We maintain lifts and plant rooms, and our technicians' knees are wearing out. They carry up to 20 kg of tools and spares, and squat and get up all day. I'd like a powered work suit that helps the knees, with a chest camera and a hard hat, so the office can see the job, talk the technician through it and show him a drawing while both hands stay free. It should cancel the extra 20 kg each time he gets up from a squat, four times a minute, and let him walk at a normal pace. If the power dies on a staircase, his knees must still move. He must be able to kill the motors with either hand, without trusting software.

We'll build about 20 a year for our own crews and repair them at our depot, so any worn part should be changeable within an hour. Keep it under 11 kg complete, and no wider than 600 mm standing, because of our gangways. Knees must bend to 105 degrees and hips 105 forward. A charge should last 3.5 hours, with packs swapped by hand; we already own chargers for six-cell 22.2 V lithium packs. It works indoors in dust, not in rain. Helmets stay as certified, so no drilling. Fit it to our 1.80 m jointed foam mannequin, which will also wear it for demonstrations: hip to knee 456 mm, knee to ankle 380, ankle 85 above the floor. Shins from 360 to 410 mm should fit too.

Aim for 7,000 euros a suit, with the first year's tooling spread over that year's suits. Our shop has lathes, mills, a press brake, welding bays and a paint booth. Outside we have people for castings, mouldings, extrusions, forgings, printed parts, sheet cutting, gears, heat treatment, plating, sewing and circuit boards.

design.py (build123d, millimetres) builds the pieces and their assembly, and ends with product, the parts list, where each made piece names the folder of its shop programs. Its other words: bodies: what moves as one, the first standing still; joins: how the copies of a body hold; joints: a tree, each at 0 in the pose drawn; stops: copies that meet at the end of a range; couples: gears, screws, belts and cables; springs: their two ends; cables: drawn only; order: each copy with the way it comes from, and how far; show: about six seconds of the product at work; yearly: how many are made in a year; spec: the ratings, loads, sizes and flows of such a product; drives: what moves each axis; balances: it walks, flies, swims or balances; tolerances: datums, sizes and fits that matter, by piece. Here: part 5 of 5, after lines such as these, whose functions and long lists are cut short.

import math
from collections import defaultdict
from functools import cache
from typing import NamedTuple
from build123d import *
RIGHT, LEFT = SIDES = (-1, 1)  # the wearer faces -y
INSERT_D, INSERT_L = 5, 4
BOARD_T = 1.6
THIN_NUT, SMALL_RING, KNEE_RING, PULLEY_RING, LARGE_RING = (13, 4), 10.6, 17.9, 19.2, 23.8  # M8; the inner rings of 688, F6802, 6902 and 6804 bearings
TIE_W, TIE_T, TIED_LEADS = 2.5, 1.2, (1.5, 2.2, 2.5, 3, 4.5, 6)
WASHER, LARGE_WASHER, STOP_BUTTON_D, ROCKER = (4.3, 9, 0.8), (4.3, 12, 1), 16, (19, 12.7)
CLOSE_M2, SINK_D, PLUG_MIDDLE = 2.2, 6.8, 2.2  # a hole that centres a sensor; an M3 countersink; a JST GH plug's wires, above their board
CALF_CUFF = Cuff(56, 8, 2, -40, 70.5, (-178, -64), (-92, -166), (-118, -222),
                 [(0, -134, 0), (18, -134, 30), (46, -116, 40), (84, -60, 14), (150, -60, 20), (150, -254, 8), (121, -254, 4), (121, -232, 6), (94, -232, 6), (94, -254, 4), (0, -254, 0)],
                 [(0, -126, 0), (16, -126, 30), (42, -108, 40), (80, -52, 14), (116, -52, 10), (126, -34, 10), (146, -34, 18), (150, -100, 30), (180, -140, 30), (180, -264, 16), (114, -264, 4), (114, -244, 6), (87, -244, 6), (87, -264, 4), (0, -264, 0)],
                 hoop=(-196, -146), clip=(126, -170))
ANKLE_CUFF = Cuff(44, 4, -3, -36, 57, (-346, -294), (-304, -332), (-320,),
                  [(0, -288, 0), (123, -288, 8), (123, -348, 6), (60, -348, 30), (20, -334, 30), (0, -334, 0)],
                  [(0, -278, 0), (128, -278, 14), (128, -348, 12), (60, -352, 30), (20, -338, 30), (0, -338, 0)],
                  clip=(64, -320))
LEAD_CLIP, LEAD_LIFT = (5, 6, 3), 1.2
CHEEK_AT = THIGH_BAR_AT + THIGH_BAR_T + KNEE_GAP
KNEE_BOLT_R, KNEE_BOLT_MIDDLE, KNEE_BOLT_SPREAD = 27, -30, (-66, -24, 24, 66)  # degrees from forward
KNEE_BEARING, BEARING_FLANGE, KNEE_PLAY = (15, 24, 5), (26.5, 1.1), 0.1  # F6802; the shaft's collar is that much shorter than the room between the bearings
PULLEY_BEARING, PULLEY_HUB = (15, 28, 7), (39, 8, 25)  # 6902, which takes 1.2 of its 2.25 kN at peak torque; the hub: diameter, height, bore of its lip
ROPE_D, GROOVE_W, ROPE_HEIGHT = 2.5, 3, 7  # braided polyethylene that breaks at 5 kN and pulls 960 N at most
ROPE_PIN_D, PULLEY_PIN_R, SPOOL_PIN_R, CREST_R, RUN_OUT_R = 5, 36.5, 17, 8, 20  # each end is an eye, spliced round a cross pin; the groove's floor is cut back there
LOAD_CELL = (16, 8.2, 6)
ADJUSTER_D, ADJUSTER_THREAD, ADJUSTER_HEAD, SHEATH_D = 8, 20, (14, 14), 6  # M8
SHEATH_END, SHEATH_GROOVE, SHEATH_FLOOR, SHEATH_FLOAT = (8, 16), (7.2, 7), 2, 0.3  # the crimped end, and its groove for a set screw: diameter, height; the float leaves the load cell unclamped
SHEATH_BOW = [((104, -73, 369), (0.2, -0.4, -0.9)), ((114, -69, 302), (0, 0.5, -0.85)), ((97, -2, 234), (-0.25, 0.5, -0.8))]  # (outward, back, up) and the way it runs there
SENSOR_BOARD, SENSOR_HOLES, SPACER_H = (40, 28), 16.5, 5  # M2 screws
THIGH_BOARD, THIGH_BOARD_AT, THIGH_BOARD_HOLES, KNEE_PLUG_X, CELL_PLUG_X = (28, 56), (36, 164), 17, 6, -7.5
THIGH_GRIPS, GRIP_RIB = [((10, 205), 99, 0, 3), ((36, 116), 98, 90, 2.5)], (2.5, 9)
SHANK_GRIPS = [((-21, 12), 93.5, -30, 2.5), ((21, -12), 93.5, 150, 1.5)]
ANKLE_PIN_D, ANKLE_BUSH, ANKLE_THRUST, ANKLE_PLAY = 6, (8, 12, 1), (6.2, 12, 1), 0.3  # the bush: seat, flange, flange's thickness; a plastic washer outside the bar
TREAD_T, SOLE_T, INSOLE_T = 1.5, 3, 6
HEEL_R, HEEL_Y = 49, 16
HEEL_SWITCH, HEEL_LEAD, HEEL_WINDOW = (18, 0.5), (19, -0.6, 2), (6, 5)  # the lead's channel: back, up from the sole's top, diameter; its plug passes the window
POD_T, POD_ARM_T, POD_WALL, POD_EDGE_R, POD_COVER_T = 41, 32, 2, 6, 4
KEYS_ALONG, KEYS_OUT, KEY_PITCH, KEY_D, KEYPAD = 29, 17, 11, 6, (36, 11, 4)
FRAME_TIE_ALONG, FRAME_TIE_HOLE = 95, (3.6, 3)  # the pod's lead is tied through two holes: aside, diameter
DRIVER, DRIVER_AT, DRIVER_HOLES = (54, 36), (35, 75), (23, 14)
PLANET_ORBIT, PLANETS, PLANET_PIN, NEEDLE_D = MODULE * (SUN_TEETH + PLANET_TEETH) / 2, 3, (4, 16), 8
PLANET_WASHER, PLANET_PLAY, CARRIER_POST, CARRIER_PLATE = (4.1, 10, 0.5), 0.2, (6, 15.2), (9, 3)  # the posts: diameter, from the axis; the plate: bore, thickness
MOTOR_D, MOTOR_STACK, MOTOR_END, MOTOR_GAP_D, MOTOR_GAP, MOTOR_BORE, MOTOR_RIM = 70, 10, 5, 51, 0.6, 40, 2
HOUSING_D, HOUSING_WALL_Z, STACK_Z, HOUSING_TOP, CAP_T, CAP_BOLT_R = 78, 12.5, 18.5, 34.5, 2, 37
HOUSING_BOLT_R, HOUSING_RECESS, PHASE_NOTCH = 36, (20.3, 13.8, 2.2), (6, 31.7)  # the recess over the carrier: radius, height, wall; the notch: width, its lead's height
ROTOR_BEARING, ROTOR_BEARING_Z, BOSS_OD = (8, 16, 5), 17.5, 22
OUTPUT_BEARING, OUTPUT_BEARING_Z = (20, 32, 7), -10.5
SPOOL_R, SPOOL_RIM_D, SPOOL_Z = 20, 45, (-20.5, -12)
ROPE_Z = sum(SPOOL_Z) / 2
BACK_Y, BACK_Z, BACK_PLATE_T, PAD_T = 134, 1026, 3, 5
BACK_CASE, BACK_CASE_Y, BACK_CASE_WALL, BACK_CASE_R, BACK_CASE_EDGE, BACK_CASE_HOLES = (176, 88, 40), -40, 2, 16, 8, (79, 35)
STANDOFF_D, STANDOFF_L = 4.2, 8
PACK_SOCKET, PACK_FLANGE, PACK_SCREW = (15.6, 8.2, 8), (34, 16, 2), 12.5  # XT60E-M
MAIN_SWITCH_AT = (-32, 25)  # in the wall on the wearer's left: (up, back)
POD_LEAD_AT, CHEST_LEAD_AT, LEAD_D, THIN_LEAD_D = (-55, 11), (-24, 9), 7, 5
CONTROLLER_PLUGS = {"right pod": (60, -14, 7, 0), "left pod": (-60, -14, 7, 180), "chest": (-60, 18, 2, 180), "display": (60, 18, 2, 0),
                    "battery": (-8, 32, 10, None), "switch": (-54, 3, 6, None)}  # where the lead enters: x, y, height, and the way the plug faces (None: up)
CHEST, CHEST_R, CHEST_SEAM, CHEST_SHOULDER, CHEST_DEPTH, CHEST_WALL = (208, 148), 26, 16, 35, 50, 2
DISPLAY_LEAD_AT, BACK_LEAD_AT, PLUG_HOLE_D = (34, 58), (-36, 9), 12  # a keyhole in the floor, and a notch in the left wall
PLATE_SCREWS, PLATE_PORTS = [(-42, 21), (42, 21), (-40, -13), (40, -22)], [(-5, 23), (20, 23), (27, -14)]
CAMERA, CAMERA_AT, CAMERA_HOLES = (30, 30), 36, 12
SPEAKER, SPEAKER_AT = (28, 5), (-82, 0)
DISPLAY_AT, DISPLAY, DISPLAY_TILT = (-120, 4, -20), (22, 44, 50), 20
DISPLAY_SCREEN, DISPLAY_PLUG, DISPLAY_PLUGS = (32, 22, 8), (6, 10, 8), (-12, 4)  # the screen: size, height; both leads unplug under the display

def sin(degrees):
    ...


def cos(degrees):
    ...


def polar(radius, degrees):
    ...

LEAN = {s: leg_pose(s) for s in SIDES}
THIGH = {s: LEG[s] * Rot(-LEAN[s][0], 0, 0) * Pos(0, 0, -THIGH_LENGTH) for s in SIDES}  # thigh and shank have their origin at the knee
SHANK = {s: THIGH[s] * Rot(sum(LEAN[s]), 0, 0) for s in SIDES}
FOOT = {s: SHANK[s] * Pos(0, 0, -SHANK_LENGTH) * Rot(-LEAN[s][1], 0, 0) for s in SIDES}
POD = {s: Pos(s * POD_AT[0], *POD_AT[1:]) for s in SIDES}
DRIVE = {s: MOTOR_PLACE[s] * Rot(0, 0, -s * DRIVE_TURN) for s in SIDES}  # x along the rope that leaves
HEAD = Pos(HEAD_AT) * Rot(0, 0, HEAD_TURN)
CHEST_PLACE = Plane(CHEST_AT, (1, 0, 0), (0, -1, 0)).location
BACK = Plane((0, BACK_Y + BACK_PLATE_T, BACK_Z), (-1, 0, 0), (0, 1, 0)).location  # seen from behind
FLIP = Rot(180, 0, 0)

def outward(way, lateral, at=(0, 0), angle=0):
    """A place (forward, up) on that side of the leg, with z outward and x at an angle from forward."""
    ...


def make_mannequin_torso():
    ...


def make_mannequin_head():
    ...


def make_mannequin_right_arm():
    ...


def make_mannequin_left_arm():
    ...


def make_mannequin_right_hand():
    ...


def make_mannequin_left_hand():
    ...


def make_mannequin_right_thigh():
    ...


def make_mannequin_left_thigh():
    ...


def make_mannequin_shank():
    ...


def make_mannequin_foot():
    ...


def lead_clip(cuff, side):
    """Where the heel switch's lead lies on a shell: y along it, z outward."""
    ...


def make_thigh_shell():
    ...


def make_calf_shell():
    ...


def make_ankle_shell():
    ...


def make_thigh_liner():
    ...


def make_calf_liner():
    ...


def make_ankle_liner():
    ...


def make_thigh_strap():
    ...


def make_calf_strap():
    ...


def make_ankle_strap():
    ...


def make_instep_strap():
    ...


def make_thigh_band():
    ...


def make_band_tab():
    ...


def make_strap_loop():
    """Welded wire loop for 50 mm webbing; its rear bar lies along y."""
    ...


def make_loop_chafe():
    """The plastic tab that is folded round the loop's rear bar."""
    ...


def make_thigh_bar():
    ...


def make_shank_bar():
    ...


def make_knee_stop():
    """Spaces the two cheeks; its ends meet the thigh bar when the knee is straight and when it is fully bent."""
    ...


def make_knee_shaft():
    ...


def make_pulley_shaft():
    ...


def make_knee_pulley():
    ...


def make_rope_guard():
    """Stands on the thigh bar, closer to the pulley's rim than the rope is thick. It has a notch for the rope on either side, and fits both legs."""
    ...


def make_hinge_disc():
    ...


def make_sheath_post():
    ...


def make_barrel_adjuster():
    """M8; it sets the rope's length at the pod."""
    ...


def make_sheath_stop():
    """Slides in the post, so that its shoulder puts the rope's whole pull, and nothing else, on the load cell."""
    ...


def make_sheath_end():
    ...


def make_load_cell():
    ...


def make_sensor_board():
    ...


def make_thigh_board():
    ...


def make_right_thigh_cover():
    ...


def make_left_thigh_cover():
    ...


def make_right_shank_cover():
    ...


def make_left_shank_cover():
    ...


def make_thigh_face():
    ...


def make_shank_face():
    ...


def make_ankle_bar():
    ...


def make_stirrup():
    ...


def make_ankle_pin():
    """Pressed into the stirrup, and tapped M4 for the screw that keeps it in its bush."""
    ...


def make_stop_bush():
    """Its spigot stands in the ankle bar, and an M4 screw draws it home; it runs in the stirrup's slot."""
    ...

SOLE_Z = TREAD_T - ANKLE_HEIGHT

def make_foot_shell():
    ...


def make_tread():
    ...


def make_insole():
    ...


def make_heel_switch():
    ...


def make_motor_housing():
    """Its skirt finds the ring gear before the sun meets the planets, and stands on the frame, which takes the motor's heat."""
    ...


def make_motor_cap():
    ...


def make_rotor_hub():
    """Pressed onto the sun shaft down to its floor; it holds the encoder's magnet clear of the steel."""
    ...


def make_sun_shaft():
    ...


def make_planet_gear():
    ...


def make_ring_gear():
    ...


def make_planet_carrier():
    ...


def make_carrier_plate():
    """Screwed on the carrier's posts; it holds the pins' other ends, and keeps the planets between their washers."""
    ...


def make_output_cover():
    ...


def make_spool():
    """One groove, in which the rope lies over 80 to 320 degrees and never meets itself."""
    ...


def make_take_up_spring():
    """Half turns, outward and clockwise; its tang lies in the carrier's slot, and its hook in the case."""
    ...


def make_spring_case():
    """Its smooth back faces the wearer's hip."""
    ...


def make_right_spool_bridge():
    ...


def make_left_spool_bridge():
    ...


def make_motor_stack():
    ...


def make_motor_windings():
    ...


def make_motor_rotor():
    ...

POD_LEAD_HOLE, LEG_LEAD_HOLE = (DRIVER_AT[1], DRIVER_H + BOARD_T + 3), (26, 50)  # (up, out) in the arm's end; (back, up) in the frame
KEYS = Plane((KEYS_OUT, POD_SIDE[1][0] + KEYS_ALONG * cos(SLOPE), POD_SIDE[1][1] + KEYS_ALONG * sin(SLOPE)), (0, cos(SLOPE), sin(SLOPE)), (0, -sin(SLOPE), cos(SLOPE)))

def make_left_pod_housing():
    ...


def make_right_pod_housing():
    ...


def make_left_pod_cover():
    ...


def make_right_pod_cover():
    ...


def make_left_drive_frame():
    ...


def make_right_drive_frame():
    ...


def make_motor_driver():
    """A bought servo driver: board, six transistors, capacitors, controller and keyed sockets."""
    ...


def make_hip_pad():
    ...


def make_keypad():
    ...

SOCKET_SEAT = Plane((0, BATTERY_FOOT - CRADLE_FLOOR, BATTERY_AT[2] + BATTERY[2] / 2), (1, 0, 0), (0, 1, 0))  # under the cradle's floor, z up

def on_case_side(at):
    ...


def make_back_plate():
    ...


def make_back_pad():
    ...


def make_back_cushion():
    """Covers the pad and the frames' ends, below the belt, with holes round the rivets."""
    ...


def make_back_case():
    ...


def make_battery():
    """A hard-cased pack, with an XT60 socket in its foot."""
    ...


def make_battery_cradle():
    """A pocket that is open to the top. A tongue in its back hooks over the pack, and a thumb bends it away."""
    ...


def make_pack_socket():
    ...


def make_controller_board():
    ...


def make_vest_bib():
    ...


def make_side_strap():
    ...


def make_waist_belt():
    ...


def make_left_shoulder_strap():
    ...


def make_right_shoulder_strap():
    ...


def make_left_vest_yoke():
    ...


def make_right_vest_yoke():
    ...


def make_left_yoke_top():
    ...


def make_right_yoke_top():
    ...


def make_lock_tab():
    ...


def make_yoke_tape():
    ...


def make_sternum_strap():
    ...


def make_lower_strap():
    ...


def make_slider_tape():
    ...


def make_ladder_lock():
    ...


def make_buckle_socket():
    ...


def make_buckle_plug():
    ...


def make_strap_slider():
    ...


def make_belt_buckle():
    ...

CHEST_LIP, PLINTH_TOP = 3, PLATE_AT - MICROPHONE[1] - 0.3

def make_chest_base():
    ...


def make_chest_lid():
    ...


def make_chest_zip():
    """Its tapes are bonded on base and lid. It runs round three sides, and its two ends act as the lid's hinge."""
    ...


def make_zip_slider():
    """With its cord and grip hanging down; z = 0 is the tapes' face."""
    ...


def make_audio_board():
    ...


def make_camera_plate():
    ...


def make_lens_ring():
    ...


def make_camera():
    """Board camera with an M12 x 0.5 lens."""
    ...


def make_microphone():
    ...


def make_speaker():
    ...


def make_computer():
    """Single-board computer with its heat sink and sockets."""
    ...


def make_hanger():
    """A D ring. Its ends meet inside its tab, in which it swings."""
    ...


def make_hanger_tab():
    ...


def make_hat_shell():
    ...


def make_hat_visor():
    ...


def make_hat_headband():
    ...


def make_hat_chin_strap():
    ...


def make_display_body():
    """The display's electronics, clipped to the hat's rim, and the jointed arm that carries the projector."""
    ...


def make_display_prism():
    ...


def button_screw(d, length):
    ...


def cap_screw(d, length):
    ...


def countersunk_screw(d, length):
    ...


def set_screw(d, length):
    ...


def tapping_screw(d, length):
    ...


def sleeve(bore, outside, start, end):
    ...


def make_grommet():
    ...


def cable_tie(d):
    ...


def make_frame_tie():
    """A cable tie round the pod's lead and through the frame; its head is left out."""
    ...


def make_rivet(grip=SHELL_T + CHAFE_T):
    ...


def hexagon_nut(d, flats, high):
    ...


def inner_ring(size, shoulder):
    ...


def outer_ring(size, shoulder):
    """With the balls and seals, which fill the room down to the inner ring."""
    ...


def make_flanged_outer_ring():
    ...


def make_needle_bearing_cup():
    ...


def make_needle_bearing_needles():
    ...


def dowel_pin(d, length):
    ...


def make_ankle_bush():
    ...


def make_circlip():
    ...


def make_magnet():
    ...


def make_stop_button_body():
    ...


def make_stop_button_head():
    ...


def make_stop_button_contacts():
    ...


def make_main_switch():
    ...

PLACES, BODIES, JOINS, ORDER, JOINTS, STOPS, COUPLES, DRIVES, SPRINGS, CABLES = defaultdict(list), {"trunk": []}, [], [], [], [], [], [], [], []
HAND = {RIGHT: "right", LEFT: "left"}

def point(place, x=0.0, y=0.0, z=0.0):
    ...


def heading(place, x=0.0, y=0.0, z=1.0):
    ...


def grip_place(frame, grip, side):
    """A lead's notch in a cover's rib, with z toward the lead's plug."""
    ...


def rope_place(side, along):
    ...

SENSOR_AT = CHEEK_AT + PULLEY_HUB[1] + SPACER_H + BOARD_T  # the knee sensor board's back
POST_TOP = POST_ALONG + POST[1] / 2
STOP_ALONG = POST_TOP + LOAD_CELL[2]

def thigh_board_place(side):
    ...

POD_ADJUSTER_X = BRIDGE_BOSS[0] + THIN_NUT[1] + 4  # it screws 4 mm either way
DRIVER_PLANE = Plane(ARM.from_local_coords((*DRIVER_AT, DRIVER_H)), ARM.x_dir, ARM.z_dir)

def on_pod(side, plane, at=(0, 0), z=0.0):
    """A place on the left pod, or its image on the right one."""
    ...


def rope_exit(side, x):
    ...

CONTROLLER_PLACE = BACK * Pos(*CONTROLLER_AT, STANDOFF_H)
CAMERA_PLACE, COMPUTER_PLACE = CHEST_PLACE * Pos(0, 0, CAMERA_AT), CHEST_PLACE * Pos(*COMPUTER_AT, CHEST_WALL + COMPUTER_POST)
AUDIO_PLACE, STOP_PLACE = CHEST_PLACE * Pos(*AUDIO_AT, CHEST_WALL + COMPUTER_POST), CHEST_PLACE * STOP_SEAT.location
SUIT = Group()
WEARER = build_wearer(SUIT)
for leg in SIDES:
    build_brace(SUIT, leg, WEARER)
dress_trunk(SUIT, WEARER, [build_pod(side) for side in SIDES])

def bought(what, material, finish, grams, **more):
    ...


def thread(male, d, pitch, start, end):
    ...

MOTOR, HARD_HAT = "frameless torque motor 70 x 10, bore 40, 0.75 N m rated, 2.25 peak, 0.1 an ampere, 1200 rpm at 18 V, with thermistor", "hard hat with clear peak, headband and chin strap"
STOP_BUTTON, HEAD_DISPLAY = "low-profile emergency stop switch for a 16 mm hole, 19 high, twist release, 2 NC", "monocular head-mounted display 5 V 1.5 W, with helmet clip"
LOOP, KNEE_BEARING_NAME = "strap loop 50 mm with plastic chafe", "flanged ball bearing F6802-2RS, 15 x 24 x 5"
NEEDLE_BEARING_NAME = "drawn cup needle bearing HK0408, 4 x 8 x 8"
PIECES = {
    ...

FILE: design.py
    "Load cell": bought("ring load cell 2 kN, 16 x 8.2 x 6", "stainless steel", "stainless steel", 6),
    "Heel switch": bought("force-sensing resistor 18 mm", "PET", "black plastic", 0.2),
    "Computer": bought("single-board computer 65 x 30, 5 V 3 W, with heat sink", "FR4", "green", 16),
    "Camera": bought("USB board camera 30 x 30, 5 V 1 W, wide-angle M12 lens", "FR4", "black plastic", 12),
    "Microphone": bought("electret microphone 6 x 2.7", "aluminium", "black plastic", 0.2),
    "Speaker": bought("speaker 28 mm, 8 ohm, 0.5 W", "steel", "black plastic", 5),
    "Stop button body": bought(STOP_BUTTON, "pa6", "black plastic", 5, threads=[thread(True, STOP_BUTTON_D, 1, -9.5, -0.5)]), "Stop button head": bought(STOP_BUTTON, "pa6", "red plastic", 6),
    "Stop button nut": bought(STOP_BUTTON, "pa6", "grey plastic", 1, threads=[thread(False, STOP_BUTTON_D, 1, -6, -2)]), "Stop button contacts": bought(STOP_BUTTON, "pa6", "grey plastic", 5),
    "Main switch": {"bought": "SWITCH rocker", "finish": "black plastic"},
    "Hat shell": bought(HARD_HAT, "ABS", "white plastic", 300), "Hat visor": bought(HARD_HAT, "PC", "clear", 45),
    "Hat headband": bought(HARD_HAT, "foam", "black plastic", 35), "Hat chin strap": bought(HARD_HAT, "fabric", "#606062 fabric", 18),
    "Display body": bought(HEAD_DISPLAY, "ABS", "#2c3848 plastic", 70), "Display prism": bought(HEAD_DISPLAY, "acrylic", "clear", 20),
    "Strap loop": bought(LOOP, "steel", "blackened steel", 6), "Loop chafe": bought(LOOP, "PP", "black plastic", 2),
    "Ladder lock": bought("ladder lock clip for 25 mm webbing", "acetal", "black plastic", 5), "Strap slider": bought("strap slider clip for 25 mm webbing", "acetal", "black plastic", 2),
    "Belt buckle": bought("cam clip buckle with cover plate, for 38 mm webbing", "acetal", "#3a3c3e plastic", 36),
    "F6802 outer ring": bought(KNEE_BEARING_NAME, "steel", "steel", 5.6), "F6802 inner ring": bought(KNEE_BEARING_NAME, "steel", "steel", 2.4),
    **{f"{size} {ring} ring": {"bought": f"BEARING {size}"} for size in (688, 6804, 6902) for ring in ("outer", "inner")},
    "Needle bearing cup": bought(NEEDLE_BEARING_NAME, "case-hardened sheet steel", "bright steel", 0.88),
    "Needle bearing needles": bought(NEEDLE_BEARING_NAME, "bearing steel 100Cr6 needles in a steel cage", "bright steel", 0.72),
    "Planet pin": bought("hardened dowel pin ISO 8734 4 x 16", "steel", "steel", 1.6), "Planet washer": bought("hardened thrust washer 4 x 10 x 0.5", "steel", "steel", 0.25),
    **{f"Rope pin {length}": bought(f"stainless dowel pin ISO 2338 5 x {length}", "stainless steel", "stainless steel", round(0.15 * length, 1)) for length in (8, 10)},
    "Grommet": bought("slit rubber grommet for a 10 mm hole in 5 mm plate, bore 3.2", "rubber", "black rubber", 0.8),
    **{f"Cable tie {d:g}": bought(f"cable tie 2.5 mm, cut short round a {d:g} mm lead", "PA6", "black plastic", 0.1) for d in TIED_LEADS},
    "Frame tie": bought("cable tie 2.5 mm, cut short round a lead and a plate", "PA6", "black plastic", 0.2),
    "Ankle bush": bought("flanged plastic bush 6 x 8 x 5", "acetal", "black plastic", 0.2), "Thrust washer": bought("plastic thrust washer 6 x 12 x 1", "acetal", "black plastic", 0.1),
    "Circlip": bought("external circlip DIN 471 8 x 0.8", "spring steel", "blackened steel", 0.2, flexible=True),
    "Magnet": {"bought": "MAGNET 6x2.5"}, "Spacer": bought("aluminium spacer 4 x 2.2 x 5", "aluminium", "aluminium", 0.1),
    "Insert": {"bought": "INSERT M4x4"}, "Standoff": {"bought": "STANDOFF M3x8"}, "Rivet": {"bought": "RIVET 4x4"}, "Pad rivet": {"bought": "RIVET 4x9"},
    "Washer": {"bought": "ISO7089 M4"}, "Thin nut": {"bought": "ISO4035 M8"}, "Large washer": bought("large washer ISO 7093 M4", "steel", "zinc steel", 0.8),
    **{f"Screw {size}": {"bought": f"ISO7380 {size}"} for size in ("M3x8", "M3x12", "M4x8", "M4x10", "M4x16", "M4x20")},
    **{f"Cap screw {size}": {"bought": f"ISO4762 {size}"} for size in ("M2x4", "M2x6", "M2x12", "M3x35")},
    **{f"Tapping screw {size}": {"bought": f"TAPPING {size}"} for size in ("2.2x6.5", "2.9x13")},
    "Plate screw": {"bought": "TAPPING 2.2x9.5", "finish": "blackened steel"},
    **{f"Countersunk screw {size}": {"bought": f"ISO10642 {size}"} for size in ("M3x10", "M3x12", "M3x16")},
    **{f"Set screw {size}": {"bought": f"ISO4026 {size}"} for size in ("M3x3", "M3x5")},
}


def stance(right, left, seconds, arms=0):
    """Each leg as (hip, knee, ankle) in degrees from straight."""
    move = {f"{hand} shoulder": arms for hand in HAND.values()}
    for side, (hip, knee, ankle) in ((RIGHT, right), (LEFT, left)):
        move |= {f"{HAND[side]} hip.turn": round(hip - LEAN[side][0], 1), f"{HAND[side]} knee": round(knee - sum(LEAN[side]), 1), f"{HAND[side]} ankle": round(ankle - LEAN[side][1], 1)}
    return {"move": move, "seconds": seconds}


STANDING = {side: (LEAN[side][0], sum(LEAN[side]), LEAN[side][1]) for side in SIDES}


# ---------------------------------------------------------------- ropes and leads
def cable(d, *runs, finish="black rubber"):
    """runs: (body, place, points), each point with the way the cable runs there, both in that place's frame."""
    CABLES.append({"d": d, "finish": finish, "through": [[body, point(place, *at), heading(place, *way)] for body, place, points in runs for at, way in points]})


def plug(name, aside=0.0):
    """The end of a lead in one of the controller's plugs, so far along its row of pins."""
    x, y, high, faces = CONTROLLER_PLUGS[name]
    mouth = Vector(x, y, BOARD_T + high) + Vector(polar(aside, 0 if faces is None else faces + 90))
    way = Vector(0, 0, -1) if faces is None else Vector(polar(-1, faces))
    return "trunk", CONTROLLER_PLACE, [(tuple(mouth + way * deep), tuple(way)) for deep in (0, 9 if faces in (0, 180) else 2)]


def sideways(side, points):
    """Points of the left side, for either side."""
    return [((side * x, y, z), (side * u, v, w)) for (x, y, z), (u, v, w) in points]


def wire_leg(side):
    hand = HAND[side]
    thigh, shank, foot = (f"{hand} {part}" for part in ("thigh", "shank", "foot"))
    down, up, pod = (0, 0, -1), (0, 0, 1), lambda *points: ("trunk", POD[side], sideways(side, points))
    on = lambda body, frame, *points: (body, frame[side], sideways(side, points))
    driver = lambda x, y: ("trunk", on_pod(side, DRIVER_PLANE), [((x - 8, y * 0.8, BOARD_T + 16), (1, 0, 0)), ((x, y, BOARD_T + 6), down)])
    board_plug = lambda x, end, way: (thigh, thigh_board_place(side), [((x, end * THIGH_BOARD[1] / 2, BOARD_T + PLUG_MIDDLE), (0, way, 0))])
    sensor = SHANK[side] * outward(side, SENSOR_AT, angle=KNEE_BOLT_MIDDLE + 90 * side) * FLIP
    sensor_plug = lambda end, way: (shank, sensor, [((0, end * SENSOR_BOARD[1] / 2, BOARD_T + PLUG_MIDDLE), (0, way, 0))])
    grip = lambda body, frame, which, way: (body, grip_place(frame[side], which, side), [((0, 0, z), (0, 0, way)) for z in (-2, 4)[::way]])
    deep, mouth = SHEATH_FLOOR + 1.5, SHEATH_FLOOR + SHEATH_END[1]
    sheath = [("trunk", rope_exit(side, POD_ADJUSTER_X), [((0, 0, deep), up), ((0, 0, mouth), up)]), on(thigh, THIGH, *SHEATH_BOW), (thigh, rope_place(side, STOP_ALONG), [((0, 0, mouth + 20), down), ((0, 0, deep), down)])]
    cable(SHEATH_D, *sheath)
    # The rope winds off the spool as it winds onto the pulley, 84 mm in all; it is drawn in one position only, and its splices are left out
    eye = lambda pin_r: [(pin_r + (ROPE_PIN_D + ROPE_D) / 2 * cos(a), (ROPE_PIN_D + ROPE_D) / 2 * sin(a), a + 90) for a in (180, 270, 380)]  # x, y and heading, from the eye's far leg
    wound = [*eye(SPOOL_PIN_R), *((*polar(SPOOL_R, a), a + 90) for a in range(70, 271, 25))]
    groove = [(x, y, a + 180) for x, y, a in eye(PULLEY_PIN_R)[::-1]]
    on_spool = (f"{hand} spool", DRIVE[side], [((x, side * y, ROPE_Z), (cos(a), side * sin(a), 0)) for x, y, a in wound])
    on_pulley = (shank, SHANK[side] * outward(side, CHEEK_AT, angle=KNEE_BOLT_MIDDLE), [((x, -side * y, ROPE_HEIGHT), (cos(a), -side * sin(a), 0)) for x, y, a in groove])
    cable(ROPE_D, on_spool, *sheath, (thigh, rope_place(side, 0), [((0, 0, 0), down)]), on_pulley, finish="grey fabric")
    cable(5.5, pod(((PHASE_NOTCH[1], 0, MOTOR_D / 2 - MOTOR_RIM), up), ((PHASE_NOTCH[1], 0, 40), up), ((28, 16, 54), (-0.2, 1, 0.3)), ((20, 46, 66), (-0.5, 1, 0.3))), driver(-22, 0))
    cable(2.5, pod(((HOUSING_TOP + CAP_T - PLUG_MIDDLE, SENSOR_BOARD[1] / 2, 0), (0, 1, 0)), ((HOUSING_TOP + 1.4, 30, 0), (0, 1, 0)), ((HOUSING_TOP + 1.4, 40, 0), (0, 1, 0)), ((28, 49, 14), (-0.3, 0.2, 1)), ((16, 64, 50), (-0.5, 0.6, 1))), driver(-11, 14.5))
    cable(1.5, ("trunk", on_pod(side, KEYS), [((KEYPAD[0] / 2, 0, -POD_WALL - 2), (1, 0, 0))]), pod(((14, 24, 60), (0, 1, 0.3)), ((8, 64, 74), (-0.6, 1, 0.3))), driver(12, 14.5))
    cable(6, ("trunk", on_pod(side, DRIVER_PLANE), [((25, 0, BOARD_T + 3), (1, 0, 0)), ((FRAME_TIE_ALONG + 2 - DRIVER_AT[0], 0, BOARD_T + 3), (1, 0, 0))]),
          ("trunk", BACK, sideways(-side, [((BACK_CASE[0] / 2 + 6, *POD_LEAD_AT), (-1, 0, 0)), ((BACK_CASE[0] / 2 - 8, *POD_LEAD_AT), (-1, 0, 0))])), plug(f"{hand} pod"))
    cable(3, ("trunk", on_pod(side, DRIVER_PLANE), [((2, 14.5, BOARD_T + 6), up), ((-12, 10, BOARD_T + 20), (-1, -0.3, 0))]),
          pod(((19, 42, 57), (0, -1, -0.4)), ((4.5, *LEG_LEAD_HOLE), (-1, 0, 0)), ((-6, *LEG_LEAD_HOLE), (-1, 0, 0)), ((-16, 6, 50), (0, -1, -0.1)), ((-16, -40, 24), (0, -0.7, -0.7)), ((-16, -64, -13), (0, -0.7, -0.7))),
          on(thigh, THIGH, *(((x - 4.6, y, z), way) for (x, y, z), way in SHEATH_BOW[:2]), ((92, -7, 236), (-0.3, 0.6, -0.7)), ((91, -1, 214), (0.1, 0, -1))), grip(thigh, THIGH, THIGH_GRIPS[0], 1), board_plug(0, 1, -1))  # sleeved with the sheath
    cable(1.5, (thigh, rope_place(side, POST_TOP + LOAD_CELL[2] / 2), [((*polar(LOAD_CELL[0] / 2, -side * 40), 0), (*polar(1, -side * 40), 0))]),
          on(thigh, THIGH, ((101.5, -18, 130), (0, -1, -0.6)), ((100, -25, 125), (-0.3, -1, 0))), board_plug(CELL_PLUG_X, -1, 1))
    slack = ((101, -19, 99), down), ((101, -32, 89), (0, -1, -0.2)), ((98, -46, 77), down), ((94.3, -32, 62), (0, 1, -0.5))  # for the knee's whole range
    cable(2.5, board_plug(KNEE_PLUG_X, -1, -1), grip(thigh, THIGH, THIGH_GRIPS[1], -1), on(thigh, THIGH, *slack, ((94.3, -6, 46), (0, 1, -0.4))), on(shank, SHANK, ((94.3, 30, 26), (0, 0.3, -1))),
          grip(shank, SHANK, SHANK_GRIPS[0], 1), sensor_plug(1, -1))
    clip = lambda cuff: (shank, SHANK[side] * lead_clip(cuff, side).location, [((0, y, 0), (0, -1, 0)) for y in (LEAD_CLIP[1], -LEAD_CLIP[1])])
    spare = ((100, -14, -70), down), ((100, -26, -80), (0, -1, -0.2)), ((100, -38, -90), down), ((100, -22, -100), (0, 1, -0.2)), ((100, -6, -110), down), ((88, -15, -120), (-1, -0.5, -0.3))  # under the cover, for the shank's longest setting
    cable(1.5, sensor_plug(-1, -1), grip(shank, SHANK, SHANK_GRIPS[1], -1), on(shank, SHANK, ((94.4, -30, -24), (0, -0.3, -1)), ((94.4, -27, -52), (0, 0.2, -1)), *spare, ((74, -18, -130), (-0.3, 0, -1))), clip(CALF_CUFF),
          on(shank, SHANK, ((68, -16.5, -256), down), ((66, -13, -288), (0, 0.8, -0.6)), ((63.5, 10, -299), (-0.2, 1, -0.4))), clip(ANKLE_CUFF), on(shank, SHANK, ((57, 36, -376), down)),
          on(foot, FOOT, ((54, 29, -40), (0, -0.1, -1)), ((55, HEEL_LEAD[0] + 3, -74), (0, -0.3, -1)), ((HEEL_R + 1, HEEL_LEAD[0], SOLE_Z + SOLE_T + HEEL_LEAD[1]), (-1, 0, 0)),
             ((HEEL_SWITCH[0] / 2, HEEL_LEAD[0], SOLE_Z + SOLE_T + HEEL_LEAD[1]), (-1, 0, 0))))  # its end is bonded in under the insole


def wire_trunk():
    def audio(x, y):
        return "trunk", AUDIO_PLACE, [((x, y, BOARD_T + 4), (0, 0, -1))]

    def computer(x, y):
        return "trunk", COMPUTER_PLACE, [((x, y, BOARD_T + 4), (0, 0, -1))]

    def through_case(side):
        return "trunk", BACK, sideways(-side, [((BACK_CASE[0] / 2 + 3, *CHEST_LEAD_AT), (-1, 0, 0)), ((BACK_CASE[0] / 2 - 8, *CHEST_LEAD_AT), (-1, 0, 0))])

    world, chest = lambda *points: ("trunk", Pos(), points), lambda *points: ("trunk", CHEST_PLACE, points)
    display = lambda y: ("trunk", HEAD * Pos(DISPLAY_AT) * Rot(DISPLAY_TILT, 0, 0), [((0, y, -DISPLAY[2] / 2 - DISPLAY_PLUG[2]), (0, 0, -1))])
    for pole, colour in ((-1, "red plastic"), (1, "black plastic")):
        cable(3, ("trunk", BACK * SOCKET_SEAT.location, [((3.6 * pole, 0, -PACK_SOCKET[2]), (0, 0, -1))]), ("trunk", BACK, [((2.5 * pole - 5, -5, 24), (-1, -1, 0))]), plug("battery", 2.5 * pole), finish=colour)
        slack = [((-46, 1.5 * pole - 40, 33), (1, -0.3, 0)), ((0, 1.5 * pole - 46, 33), (1, 0.5, 0)), ((-2, 1.5 * pole - 28, 33), (-1, 0, 0)), ((-42, pole - 28, 28), (-1, -0.4, -0.6))]  # the case lifts far enough to pull the plug
        cable(1.4, ("trunk", BACK * on_case_side(MAIN_SWITCH_AT), [((3.5 * pole, 0, -17), (0, 0, -1))]), ("trunk", BACK, slack), plug("switch", pole), finish="red plastic")
        for contact in (-1, 1):  # four cores of the back lead
            cable(1, ("trunk", STOP_PLACE, [((4.4 * contact, 6.65 * pole, -34), (0, 0, -1))]), chest(((62, -24 + contact, 12 + pole), (0, -1, -0.2)), ((84, BACK_LEAD_AT[0], BACK_LEAD_AT[1]), (1, 0, 0))), finish=colour)
        cable(1, chest(((SPEAKER_AT[0], SPEAKER_AT[1] + 4 * pole, CHEST_WALL + SPEAKER[1]), (0, 0, 1)), ((-50, pole + 8, 22), (1, 0.2, 0))), audio(pole - 10, -10), finish=colour)
        for k, (x, y) in enumerate(PLATE_PORTS):
            cable(0.8, chest(((x + pole, y, PLINTH_TOP), (0, 0, -1)), ((x + pole, y, CAMERA_AT - 4), (0, 0, -1))), audio(3 * k - 3 + 0.6 * pole, 10), finish=colour)
    cable(2.5, ("trunk", AUDIO_PLACE, [((10, -10, BOARD_T + 4), (0, 0, 1))]), chest(((11, 3, 22), (0.5, -1, 0))), computer(18, 12))
    cable(4.5, ("trunk", COMPUTER_PLACE, [((23, -12, BOARD_T + 2), (1, 0, 0))]), chest(((CHEST[0] / 2 - 22, *BACK_LEAD_AT), (1, 0, 0)), ((CHEST[0] / 2 + 4, *BACK_LEAD_AT), (1, 0, 0))),
          world(((140, -54, 1196), (0.6, 1, -0.5)), ((158, -6, 1166), (0, 1, -0.2)), ((150, 70, 1160), (-0.3, 1, -0.2)), ((122, 134, 1090), (-0.2, 0.2, -1)), ((108, 146, 1024), (-0.1, 0, -1))), through_case(LEFT), plug("chest"))
    cable(2.2, display(DISPLAY_PLUGS[0]), world(((-100, -16, 1570), (0.3, 0, -1)), ((-72, -12, 1500), (0.3, -0.2, -1)), ((-40, -50, 1452), (1, -0.6, -1)), ((6, -68, 1400), (1, -0.6, -1)), ((30, -84.5, 1372), (0.3, 0, -1)), ((33, -81, 1344), (0.1, 0, -1))),
          chest(((*DISPLAY_LEAD_AT, 0), (0, 0, 1)), ((*DISPLAY_LEAD_AT, 6), (0, 0, 1)), ((26, 30, 22), (-0.3, -1, 0)), ((20, -10, 26), (0, -1, -0.2))), computer(18, -12))
    cable(2.2, display(DISPLAY_PLUGS[1]), world(((-104, 4, 1590), (0.3, 0.3, -1)), ((-70, 50, 1510), (0.3, 1, -1)), ((-30, 128, 1440), (0.1, 0.5, -1)), ((-28, 140, 1340), (0, 0, -1)), ((-50, 140, 1170), (-0.6, 0, -1)), ((-102, 146, 1110), (-0.2, 0, -1)), ((-104, 146, 1024), (0, 0, -1))), through_case(RIGHT), plug("display"))
    cable(2.5, ("trunk", CAMERA_PLACE, [((0, -12, -4), (0, 0, -1))]), computer(-18, 12))


for leg in SIDES:
    wire_leg(leg)
wire_trunk()


if __name__ == "__main__":
    mannequin_shank = make_mannequin_shank()
    mannequin_foot = make_mannequin_foot()
    foot_shell = make_foot_shell()
    insert = sleeve(4, INSERT_D, -INSERT_L, 0)
    loop_chafe = make_loop_chafe()
    strap_loop = make_strap_loop()
    rivet = make_rivet()
    tread = make_tread()
    heel_switch = make_heel_switch()
    insole = make_insole()
    thigh_shell = make_thigh_shell()
    calf_shell = make_calf_shell()
    ankle_shell = make_ankle_shell()
    thigh_bar = make_thigh_bar()
    knee_shaft = make_knee_shaft()
    knee_pulley = make_knee_pulley()
    f6802_outer_ring = make_flanged_outer_ring()
    f6802_inner_ring = inner_ring(KNEE_BEARING, KNEE_RING)
    shank_bar = make_shank_bar()
    knee_stop = make_knee_stop()
    screw_m4x16 = button_screw(4, 16)
    magnet = make_magnet()
    spacer = sleeve(2.2, 4, 0, SPACER_H)
    sensor_board = make_sensor_board()
    sheath_post = make_sheath_post()
    load_cell = make_load_cell()
    thin_nut = hexagon_nut(ADJUSTER_D, *THIN_NUT)
    barrel_adjuster = make_barrel_adjuster()
    screw_m4x20 = button_screw(4, 20)
    ankle_bar = make_ankle_bar()
    ankle_bush = make_ankle_bush()
    stop_bush = make_stop_bush()
    screw_m4x8 = button_screw(4, 8)
    stirrup = make_stirrup()
    ankle_pin = make_ankle_pin()
    washer = sleeve(*WASHER[:2], 0, WASHER[2])
    screw_m4x10 = button_screw(4, 10)
    thigh_face = make_thigh_face()
    thigh_board = make_thigh_board()
    tapping_screw_2_2x6_5 = tapping_screw(2.2, 6.5)
    tapping_screw_2_9x13 = tapping_screw(2.9, 13)
    shank_face = make_shank_face()
    hinge_disc = make_hinge_disc()
    thigh_liner = make_thigh_liner()
    thigh_strap = make_thigh_strap()
    calf_liner = make_calf_liner()
    calf_strap = make_calf_strap()
    ankle_liner = make_ankle_liner()
    ankle_strap = make_ankle_strap()
    instep_strap = make_instep_strap()
    thigh_band = make_thigh_band()
    band_tab = make_band_tab()
    standoff = sleeve(3, STANDOFF_D, 0, STANDOFF_L)
    grommet = make_grommet()
    sun_shaft = make_sun_shaft()
    rotor_hub = make_rotor_hub()
    motor_rotor = make_motor_rotor()
    motor_housing = make_motor_housing()
    ring_gear = make_ring_gear()
    countersunk_screw_m3x10 = countersunk_screw(3, 10)
    outer_ring_688 = outer_ring(ROTOR_BEARING, SMALL_RING)
    inner_ring_688 = inner_ring(ROTOR_BEARING, SMALL_RING)
    motor_stack = make_motor_stack()
    motor_windings = make_motor_windings()
    circlip = make_circlip()
    motor_cap = make_motor_cap()
    cap_screw_m2x6 = cap_screw(2, 6)
    cap_screw_m2x4 = cap_screw(2, 4)
    output_cover = make_output_cover()
    outer_ring_6804 = outer_ring(OUTPUT_BEARING, LARGE_RING)
    inner_ring_6804 = inner_ring(OUTPUT_BEARING, LARGE_RING)
    planet_carrier = make_planet_carrier()
    planet_pin = dowel_pin(*PLANET_PIN)
    spool = make_spool()
    planet_gear = make_planet_gear()
    needle_bearing_cup = make_needle_bearing_cup()
    needle_bearing_needles = make_needle_bearing_needles()
    cap_screw_m3x35 = cap_screw(3, 35)
    motor_driver = make_motor_driver()
    screw_m3x8 = button_screw(3, 8)
    frame_tie = make_frame_tie()
    keypad = make_keypad()
    lower_strap = make_lower_strap()
    ladder_lock = make_ladder_lock()
    slider_tape = make_slider_tape()
    strap_slider = make_strap_slider()
    microphone = make_microphone()
    plate_screw = tapping_screw(2.2, 9.5)
    hanger = make_hanger()
    side_strap = make_side_strap()
    pulley_shaft = make_pulley_shaft()
    outer_ring_6902 = outer_ring(PULLEY_BEARING, PULLEY_RING)
    inner_ring_6902 = inner_ring(PULLEY_BEARING, PULLEY_RING)
    rope_pin_10 = dowel_pin(ROPE_PIN_D, 10)
    rope_pin_8 = dowel_pin(ROPE_PIN_D, 8)
    cap_screw_m2x12 = cap_screw(2, 12)

    rope_guard = make_rope_guard()
    sheath_stop = make_sheath_stop()
    sheath_end = make_sheath_end()
    set_screw_m3x3 = set_screw(3, 3)
    set_screw_m3x5 = set_screw(3, 5)
    thrust_washer = sleeve(*ANKLE_THRUST[:2], 0, ANKLE_THRUST[2])
    large_washer = sleeve(*LARGE_WASHER[:2], 0, LARGE_WASHER[2])
    planet_washer = sleeve(*PLANET_WASHER[:2], 0, PLANET_WASHER[2])
    carrier_plate = make_carrier_plate()
    countersunk_screw_m3x12 = countersunk_screw(3, 12)
    countersunk_screw_m3x16 = countersunk_screw(3, 16)
    screw_m3x12 = button_screw(3, 12)
    take_up_spring = make_take_up_spring()
    spring_case = make_spring_case()
    hip_pad = make_hip_pad()
    pad_rivet = make_rivet(BACK_PLATE_T + PAD_T + LARGE_WASHER[2])
    lock_tab = make_lock_tab()
    yoke_tape = make_yoke_tape()
    sternum_strap = make_sternum_strap()
    hanger_tab = make_hanger_tab()
    buckle_socket = make_buckle_socket()
    buckle_plug = make_buckle_plug()
    cable_tie_1_5 = cable_tie(1.5)
    cable_tie_2_2 = cable_tie(2.2)
    cable_tie_2_5 = cable_tie(2.5)
    cable_tie_3 = cable_tie(3)
    cable_tie_4_5 = cable_tie(4.5)
    cable_tie_6 = cable_tie(6)
    assembly = Compound(children=[
        PLACES["Mannequin torso"][0] * make_mannequin_torso(),  # Mannequin torso-1
        PLACES["Mannequin head"][0] * make_mannequin_head(),  # Mannequin head-1
        PLACES["Mannequin right arm"][0] * make_mannequin_right_arm(),  # Mannequin right arm-1
        PLACES["Mannequin right hand"][0] * make_mannequin_right_hand(),  # Mannequin right hand-1
        PLACES["Mannequin right thigh"][0] * make_mannequin_right_thigh(),  # Mannequin right thigh-1
        *[place * mannequin_shank for place in PLACES["Mannequin shank"]],  # Mannequin shank
        *[place * mannequin_foot for place in PLACES["Mannequin foot"]],  # Mannequin foot
        PLACES["Mannequin left arm"][0] * make_mannequin_left_arm(),  # Mannequin left arm-1
        PLACES["Mannequin left hand"][0] * make_mannequin_left_hand(),  # Mannequin left hand-1
        PLACES["Mannequin left thigh"][0] * make_mannequin_left_thigh(),  # Mannequin left thigh-1
        *[place * foot_shell for place in PLACES["Foot shell"]],  # Foot shell
        *[place * insert for place in PLACES["Insert"]],  # Insert
        *[place * loop_chafe for place in PLACES["Loop chafe"]],  # Loop chafe
        *[place * strap_loop for place in PLACES["Strap loop"]],  # Strap loop
        *[place * rivet for place in PLACES["Rivet"]],  # Rivet
        *[place * tread for place in PLACES["Tread"]],  # Tread
        *[place * heel_switch for place in PLACES["Heel switch"]],  # Heel switch
        *[place * insole for place in PLACES["Insole"]],  # Insole
        *[place * thigh_shell for place in PLACES["Thigh shell"]],  # Thigh shell
        *[place * calf_shell for place in PLACES["Calf shell"]],  # Calf shell
        *[place * ankle_shell for place in PLACES["Ankle shell"]],  # Ankle shell
        *[place * thigh_bar for place in PLACES["Thigh bar"]],  # Thigh bar
        *[place * knee_shaft for place in PLACES["Knee shaft"]],  # Knee shaft
        *[place * knee_pulley for place in PLACES["Knee pulley"]],  # Knee pulley
        *[place * f6802_outer_ring for place in PLACES["F6802 outer ring"]],  # F6802 outer ring
        *[place * f6802_inner_ring for place in PLACES["F6802 inner ring"]],  # F6802 inner ring
        *[place * shank_bar for place in PLACES["Shank bar"]],  # Shank bar
        *[place * knee_stop for place in PLACES["Knee stop"]],  # Knee stop
        *[place * screw_m4x16 for place in PLACES["Screw M4x16"]],  # Screw M4x16
        *[place * magnet for place in PLACES["Magnet"]],  # Magnet
        *[place * spacer for place in PLACES["Spacer"]],  # Spacer
        *[place * sensor_board for place in PLACES["Sensor board"]],  # Sensor board
        *[place * sheath_post for place in PLACES["Sheath post"]],  # Sheath post
        *[place * load_cell for place in PLACES["Load cell"]],  # Load cell
        *[place * thin_nut for place in PLACES["Thin nut"]],  # Thin nut
        *[place * barrel_adjuster for place in PLACES["Barrel adjuster"]],  # Barrel adjuster
        *[place * screw_m4x20 for place in PLACES["Screw M4x20"]],  # Screw M4x20
        *[place * ankle_bar for place in PLACES["Ankle bar"]],  # Ankle bar
        *[place * ankle_bush for place in PLACES["Ankle bush"]],  # Ankle bush
        *[place * stop_bush for place in PLACES["Stop bush"]],  # Stop bush
        *[place * screw_m4x8 for place in PLACES["Screw M4x8"]],  # Screw M4x8
        *[place * stirrup for place in PLACES["Stirrup"]],  # Stirrup
        *[place * ankle_pin for place in PLACES["Ankle pin"]],  # Ankle pin
        *[place * washer for place in PLACES["Washer"]],  # Washer
        *[place * screw_m4x10 for place in PLACES["Screw M4x10"]],  # Screw M4x10
        PLACES["Right thigh cover"][0] * make_right_thigh_cover(),  # Right thigh cover-1
        *[place * thigh_face for place in PLACES["Thigh face"]],  # Thigh face
        *[place * thigh_board for place in PLACES["Thigh board"]],  # Thigh board
        *[place * tapping_screw_2_2x6_5 for place in PLACES["Tapping screw 2.2x6.5"]],  # Tapping screw 2.2x6.5
        *[place * tapping_screw_2_9x13 for place in PLACES["Tapping screw 2.9x13"]],  # Tapping screw 2.9x13
        PLACES["Right shank cover"][0] * make_right_shank_cover(),  # Right shank cover-1
        *[place * shank_face for place in PLACES["Shank face"]],  # Shank face
        *[place * hinge_disc for place in PLACES["Hinge disc"]],  # Hinge disc
        *[place * thigh_liner for place in PLACES["Thigh liner"]],  # Thigh liner
        *[place * thigh_strap for place in PLACES["Thigh strap"]],  # Thigh strap
        *[place * calf_liner for place in PLACES["Calf liner"]],  # Calf liner
        *[place * calf_strap for place in PLACES["Calf strap"]],  # Calf strap
        *[place * ankle_liner for place in PLACES["Ankle liner"]],  # Ankle liner
        *[place * ankle_strap for place in PLACES["Ankle strap"]],  # Ankle strap
        *[place * instep_strap for place in PLACES["Instep strap"]],  # Instep strap
        *[place * thigh_band for place in PLACES["Thigh band"]],  # Thigh band
        *[place * band_tab for place in PLACES["Band tab"]],  # Band tab
        PLACES["Left thigh cover"][0] * make_left_thigh_cover(),  # Left thigh cover-1
        PLACES["Left shank cover"][0] * make_left_shank_cover(),  # Left shank cover-1
        PLACES["Right drive frame"][0] * make_right_drive_frame(),  # Right drive frame-1
        *[place * standoff for place in PLACES["Standoff"]],  # Standoff
        *[place * grommet for place in PLACES["Grommet"]],  # Grommet
        *[place * sun_shaft for place in PLACES["Sun shaft"]],  # Sun shaft
        *[place * rotor_hub for place in PLACES["Rotor hub"]],  # Rotor hub
        *[place * motor_rotor for place in PLACES["Motor rotor"]],  # Motor rotor
        *[place * motor_housing for place in PLACES["Motor housing"]],  # Motor housing
        *[place * ring_gear for place in PLACES["Ring gear"]],  # Ring gear
        *[place * countersunk_screw_m3x10 for place in PLACES["Countersunk screw M3x10"]],  # Countersunk screw M3x10
        *[place * outer_ring_688 for place in PLACES["688 outer ring"]],  # 688 outer ring
        *[place * inner_ring_688 for place in PLACES["688 inner ring"]],  # 688 inner ring
        *[place * motor_stack for place in PLACES["Motor stack"]],  # Motor stack
        *[place * motor_windings for place in PLACES["Motor windings"]],  # Motor windings
        *[place * circlip for place in PLACES["Circlip"]],  # Circlip
        *[place * motor_cap for place in PLACES["Motor cap"]],  # Motor cap
        *[place * cap_screw_m2x6 for place in PLACES["Cap screw M2x6"]],  # Cap screw M2x6
        *[place * cap_screw_m2x4 for place in PLACES["Cap screw M2x4"]],  # Cap screw M2x4
        *[place * output_cover for place in PLACES["Output cover"]],  # Output cover
        *[place * outer_ring_6804 for place in PLACES["6804 outer ring"]],  # 6804 outer ring
        *[place * inner_ring_6804 for place in PLACES["6804 inner ring"]],  # 6804 inner ring
        *[place * planet_carrier for place in PLACES["Planet carrier"]],  # Planet carrier
        *[place * planet_pin for place in PLACES["Planet pin"]],  # Planet pin
        *[place * spool for place in PLACES["Spool"]],  # Spool
        PLACES["Right spool bridge"][0] * make_right_spool_bridge(),  # Right spool bridge-1
        *[place * planet_gear for place in PLACES["Planet gear"]],  # Planet gear
        *[place * needle_bearing_cup for place in PLACES["Needle bearing cup"]],  # Needle bearing cup
        *[place * needle_bearing_needles for place in PLACES["Needle bearing needles"]],  # Needle bearing needles
        *[place * cap_screw_m3x35 for place in PLACES["Cap screw M3x35"]],  # Cap screw M3x35
        *[place * motor_driver for place in PLACES["Motor driver"]],  # Motor driver
        *[place * screw_m3x8 for place in PLACES["Screw M3x8"]],  # Screw M3x8
        *[place * frame_tie for place in PLACES["Frame tie"]],  # Frame tie
        PLACES["Right pod housing"][0] * make_right_pod_housing(),  # Right pod housing-1
        *[place * keypad for place in PLACES["Keypad"]],  # Keypad
        PLACES["Right pod cover"][0] * make_right_pod_cover(),  # Right pod cover-1
        PLACES["Left drive frame"][0] * make_left_drive_frame(),  # Left drive frame-1
        PLACES["Left spool bridge"][0] * make_left_spool_bridge(),  # Left spool bridge-1
        PLACES["Left pod housing"][0] * make_left_pod_housing(),  # Left pod housing-1
        PLACES["Left pod cover"][0] * make_left_pod_cover(),  # Left pod cover-1
        PLACES["Back plate"][0] * make_back_plate(),  # Back plate-1
        PLACES["Controller board"][0] * make_controller_board(),  # Controller board-1
        PLACES["Battery"][0] * make_battery(),  # Battery-1
        PLACES["Battery cradle"][0] * make_battery_cradle(),  # Battery cradle-1
        PLACES["Back case"][0] * make_back_case(),  # Back case-1
        PLACES["Stop button body"][0] * make_stop_button_body(),  # Stop button body-1
        PLACES["Stop button head"][0] * make_stop_button_head(),  # Stop button head-1
        PLACES["Stop button nut"][0] * sleeve(STOP_BUTTON_D, 20, -6, -2),  # Stop button nut-1
        PLACES["Stop button contacts"][0] * make_stop_button_contacts(),  # Stop button contacts-1
        PLACES["Main switch"][0] * make_main_switch(),  # Main switch-1
        PLACES["Back pad"][0] * make_back_pad(),  # Back pad-1
        PLACES["Waist belt"][0] * make_waist_belt(),  # Waist belt-1
        PLACES["Belt buckle"][0] * make_belt_buckle(),  # Belt buckle-1
        *[place * lower_strap for place in PLACES["Lower strap"]],  # Lower strap
        PLACES["Right shoulder strap"][0] * make_right_shoulder_strap(),  # Right shoulder strap-1
        *[place * ladder_lock for place in PLACES["Ladder lock"]],  # Ladder lock
        *[place * slider_tape for place in PLACES["Slider tape"]],  # Slider tape
        *[place * strap_slider for place in PLACES["Strap slider"]],  # Strap slider
        PLACES["Left shoulder strap"][0] * make_left_shoulder_strap(),  # Left shoulder strap-1
        PLACES["Chest lid"][0] * make_chest_lid(),  # Chest lid-1
        *[place * microphone for place in PLACES["Microphone"]],  # Microphone
        PLACES["Camera plate"][0] * make_camera_plate(),  # Camera plate-1
        *[place * plate_screw for place in PLACES["Plate screw"]],  # Plate screw
        PLACES["Lens ring"][0] * make_lens_ring(),  # Lens ring-1
        PLACES["Camera"][0] * make_camera(),  # Camera-1
        *[place * hanger for place in PLACES["Hanger"]],  # Hanger
        PLACES["Chest base"][0] * make_chest_base(),  # Chest base-1
        PLACES["Speaker"][0] * make_speaker(),  # Speaker-1
        PLACES["Computer"][0] * make_computer(),  # Computer-1
        PLACES["Vest bib"][0] * make_vest_bib(),  # Vest bib-1
        PLACES["Right vest yoke"][0] * make_right_vest_yoke(),  # Right vest yoke-1
        *[place * side_strap for place in PLACES["Side strap"]],  # Side strap
        PLACES["Left vest yoke"][0] * make_left_vest_yoke(),  # Left vest yoke-1
        *[place * pulley_shaft for place in PLACES["Pulley shaft"]],  # Pulley shaft
        *[place * outer_ring_6902 for place in PLACES["6902 outer ring"]],  # 6902 outer ring
        *[place * inner_ring_6902 for place in PLACES["6902 inner ring"]],  # 6902 inner ring
        *[place * rope_pin_10 for place in PLACES["Rope pin 10"]],  # Rope pin 10
        *[place * rope_pin_8 for place in PLACES["Rope pin 8"]],  # Rope pin 8
        *[place * cap_screw_m2x12 for place in PLACES["Cap screw M2x12"]],  # Cap screw M2x12
        *[place * rope_guard for place in PLACES["Rope guard"]],  # Rope guard
        *[place * sheath_stop for place in PLACES["Sheath stop"]],  # Sheath stop
        *[place * sheath_end for place in PLACES["Sheath end"]],  # Sheath end
        *[place * set_screw_m3x3 for place in PLACES["Set screw M3x3"]],  # Set screw M3x3
        *[place * set_screw_m3x5 for place in PLACES["Set screw M3x5"]],  # Set screw M3x5
        *[place * thrust_washer for place in PLACES["Thrust washer"]],  # Thrust washer
        *[place * large_washer for place in PLACES["Large washer"]],  # Large washer
        *[place * planet_washer for place in PLACES["Planet washer"]],  # Planet washer
        *[place * carrier_plate for place in PLACES["Carrier plate"]],  # Carrier plate
        *[place * countersunk_screw_m3x12 for place in PLACES["Countersunk screw M3x12"]],  # Countersunk screw M3x12
        *[place * countersunk_screw_m3x16 for place in PLACES["Countersunk screw M3x16"]],  # Countersunk screw M3x16
        *[place * screw_m3x12 for place in PLACES["Screw M3x12"]],  # Screw M3x12
        *[place * take_up_spring for place in PLACES["Take-up spring"]],  # Take-up spring
        *[place * spring_case for place in PLACES["Spring case"]],  # Spring case
        *[place * hip_pad for place in PLACES["Hip pad"]],  # Hip pad
        *[place * pad_rivet for place in PLACES["Pad rivet"]],  # Pad rivet
        *[place * lock_tab for place in PLACES["Lock tab"]],  # Lock tab
        *[place * yoke_tape for place in PLACES["Yoke tape"]],  # Yoke tape
        *[place * sternum_strap for place in PLACES["Sternum strap"]],  # Sternum strap
        *[place * hanger_tab for place in PLACES["Hanger tab"]],  # Hanger tab
        *[place * buckle_socket for place in PLACES["Buckle socket"]],  # Buckle socket
        *[place * buckle_plug for place in PLACES["Buckle plug"]],  # Buckle plug
        *[place * cable_tie_1_5 for place in PLACES["Cable tie 1.5"]],  # Cable tie 1.5
        *[place * cable_tie_2_2 for place in PLACES["Cable tie 2.2"]],  # Cable tie 2.2
        *[place * cable_tie_2_5 for place in PLACES["Cable tie 2.5"]],  # Cable tie 2.5
        *[place * cable_tie_3 for place in PLACES["Cable tie 3"]],  # Cable tie 3
        *[place * cable_tie_4_5 for place in PLACES["Cable tie 4.5"]],  # Cable tie 4.5
        *[place * cable_tie_6 for place in PLACES["Cable tie 6"]],  # Cable tie 6
        PLACES["Back cushion"][0] * make_back_cushion(),  # Back cushion-1
        PLACES["Pack socket"][0] * make_pack_socket(),  # Pack socket-1
        PLACES["Audio board"][0] * make_audio_board(),  # Audio board-1
        PLACES["Chest zip"][0] * make_chest_zip(),  # Chest zip-1
        PLACES["Zip slider"][0] * make_zip_slider(),  # Zip slider-1
        PLACES["Right yoke top"][0] * make_right_yoke_top(),  # Right yoke top-1
        PLACES["Left yoke top"][0] * make_left_yoke_top(),  # Left yoke top-1
        PLACES["Hat shell"][0] * make_hat_shell(),  # Hat shell-1
        PLACES["Hat visor"][0] * make_hat_visor(),  # Hat visor-1
        PLACES["Hat headband"][0] * make_hat_headband(),  # Hat headband-1
        PLACES["Hat chin strap"][0] * make_hat_chin_strap(),  # Hat chin strap-1
        PLACES["Display body"][0] * make_display_body(),  # Display body-1
        PLACES["Display prism"][0] * make_display_prism(),  # Display prism-1
    ])

product = {
    "name": "Powered work suit with knee braces and chest camera",
    "yearly": 20,
    "pieces": PIECES,
    "bodies": BODIES,
    "joins": JOINS,
    "joints": JOINTS,
    "stops": STOPS,
    "couples": COUPLES,
    "drives": DRIVES,
    "springs": SPRINGS,
    "tolerances": {"together": [["Planet carrier", "Carrier plate"]]},  # the pins' holes are drilled and reamed through both, screwed up; they stay a pair, marked at one post
    # Battery rail: 22.2 V from the pack, through a 25 A fuse. The main switch carries only the converter and the relay's coil, under 1 A. The pack is charged out of the suit.
    # Motor rail: 22.2 V, 20 A peak (10 A for each driver) and 4 A while both knees give their rated torque, through a 30 A relay; a 6 mm lead takes it, with CAN, to each pod's driver.
    # At four lifts a minute the whole suit draws 1 A, so that a pack lasts four hours. Braking current returns to the pack, through a diode if the relay is open; above 27 V a chopper burns it in a resistor.
    # The stop button's first contact cuts the relay's coil and the precharge; its second tells the processor, which disables both drivers. Both run in the 4.5 mm lead to the chest.
    # Each driver gives its motor 22 A peak by a 5.5 mm lead (three cores of 1.3 mm2, and the thermistor's pair, by which it derates), and reads the rotor's sensor board by a 2.5 mm lead and the keypad by a 1.5 mm one.
    # There is no brake and no fan. Leg rail: 5 V, 80 mA from each driver, with CAN, by the 3 mm lead to the thigh board (processor, inertial sensor, converter for the load cell and the heel switch),
    # 3.3 V on by a 2.5 mm lead to the knee's sensor board, and by a 1.5 mm lead to the heel switch.
    # 5 V rail: 2 A from the controller's converter, to the chest computer (camera, and an audio board for microphones and speaker) and the head display, whose video comes from the computer.
    # 3.3 V rail: 60 mA from the controller's regulator, for its processor, inertial sensor and CAN transceiver.
    # Each lead of several cores is drawn as one cable. The first two cables of each leg are the drive's sheath and rope, and carry no current
    "cables": CABLES,
    "order": ORDER,
    "show": [stance(STANDING[RIGHT], STANDING[LEFT], 0.7, 70), stance((75, 100, 15), STANDING[LEFT], 1.2, 70), stance(STANDING[RIGHT], STANDING[LEFT], 1, 70),
             stance(STANDING[RIGHT], (75, 100, 15), 1.2, 70), stance(STANDING[RIGHT], STANDING[LEFT], 1, 70), stance(STANDING[RIGHT], STANDING[LEFT], 0.7)],
    "balances": True,  # the wearer does
    "spec": {"grams": 8000, "volts": 22.2},
}
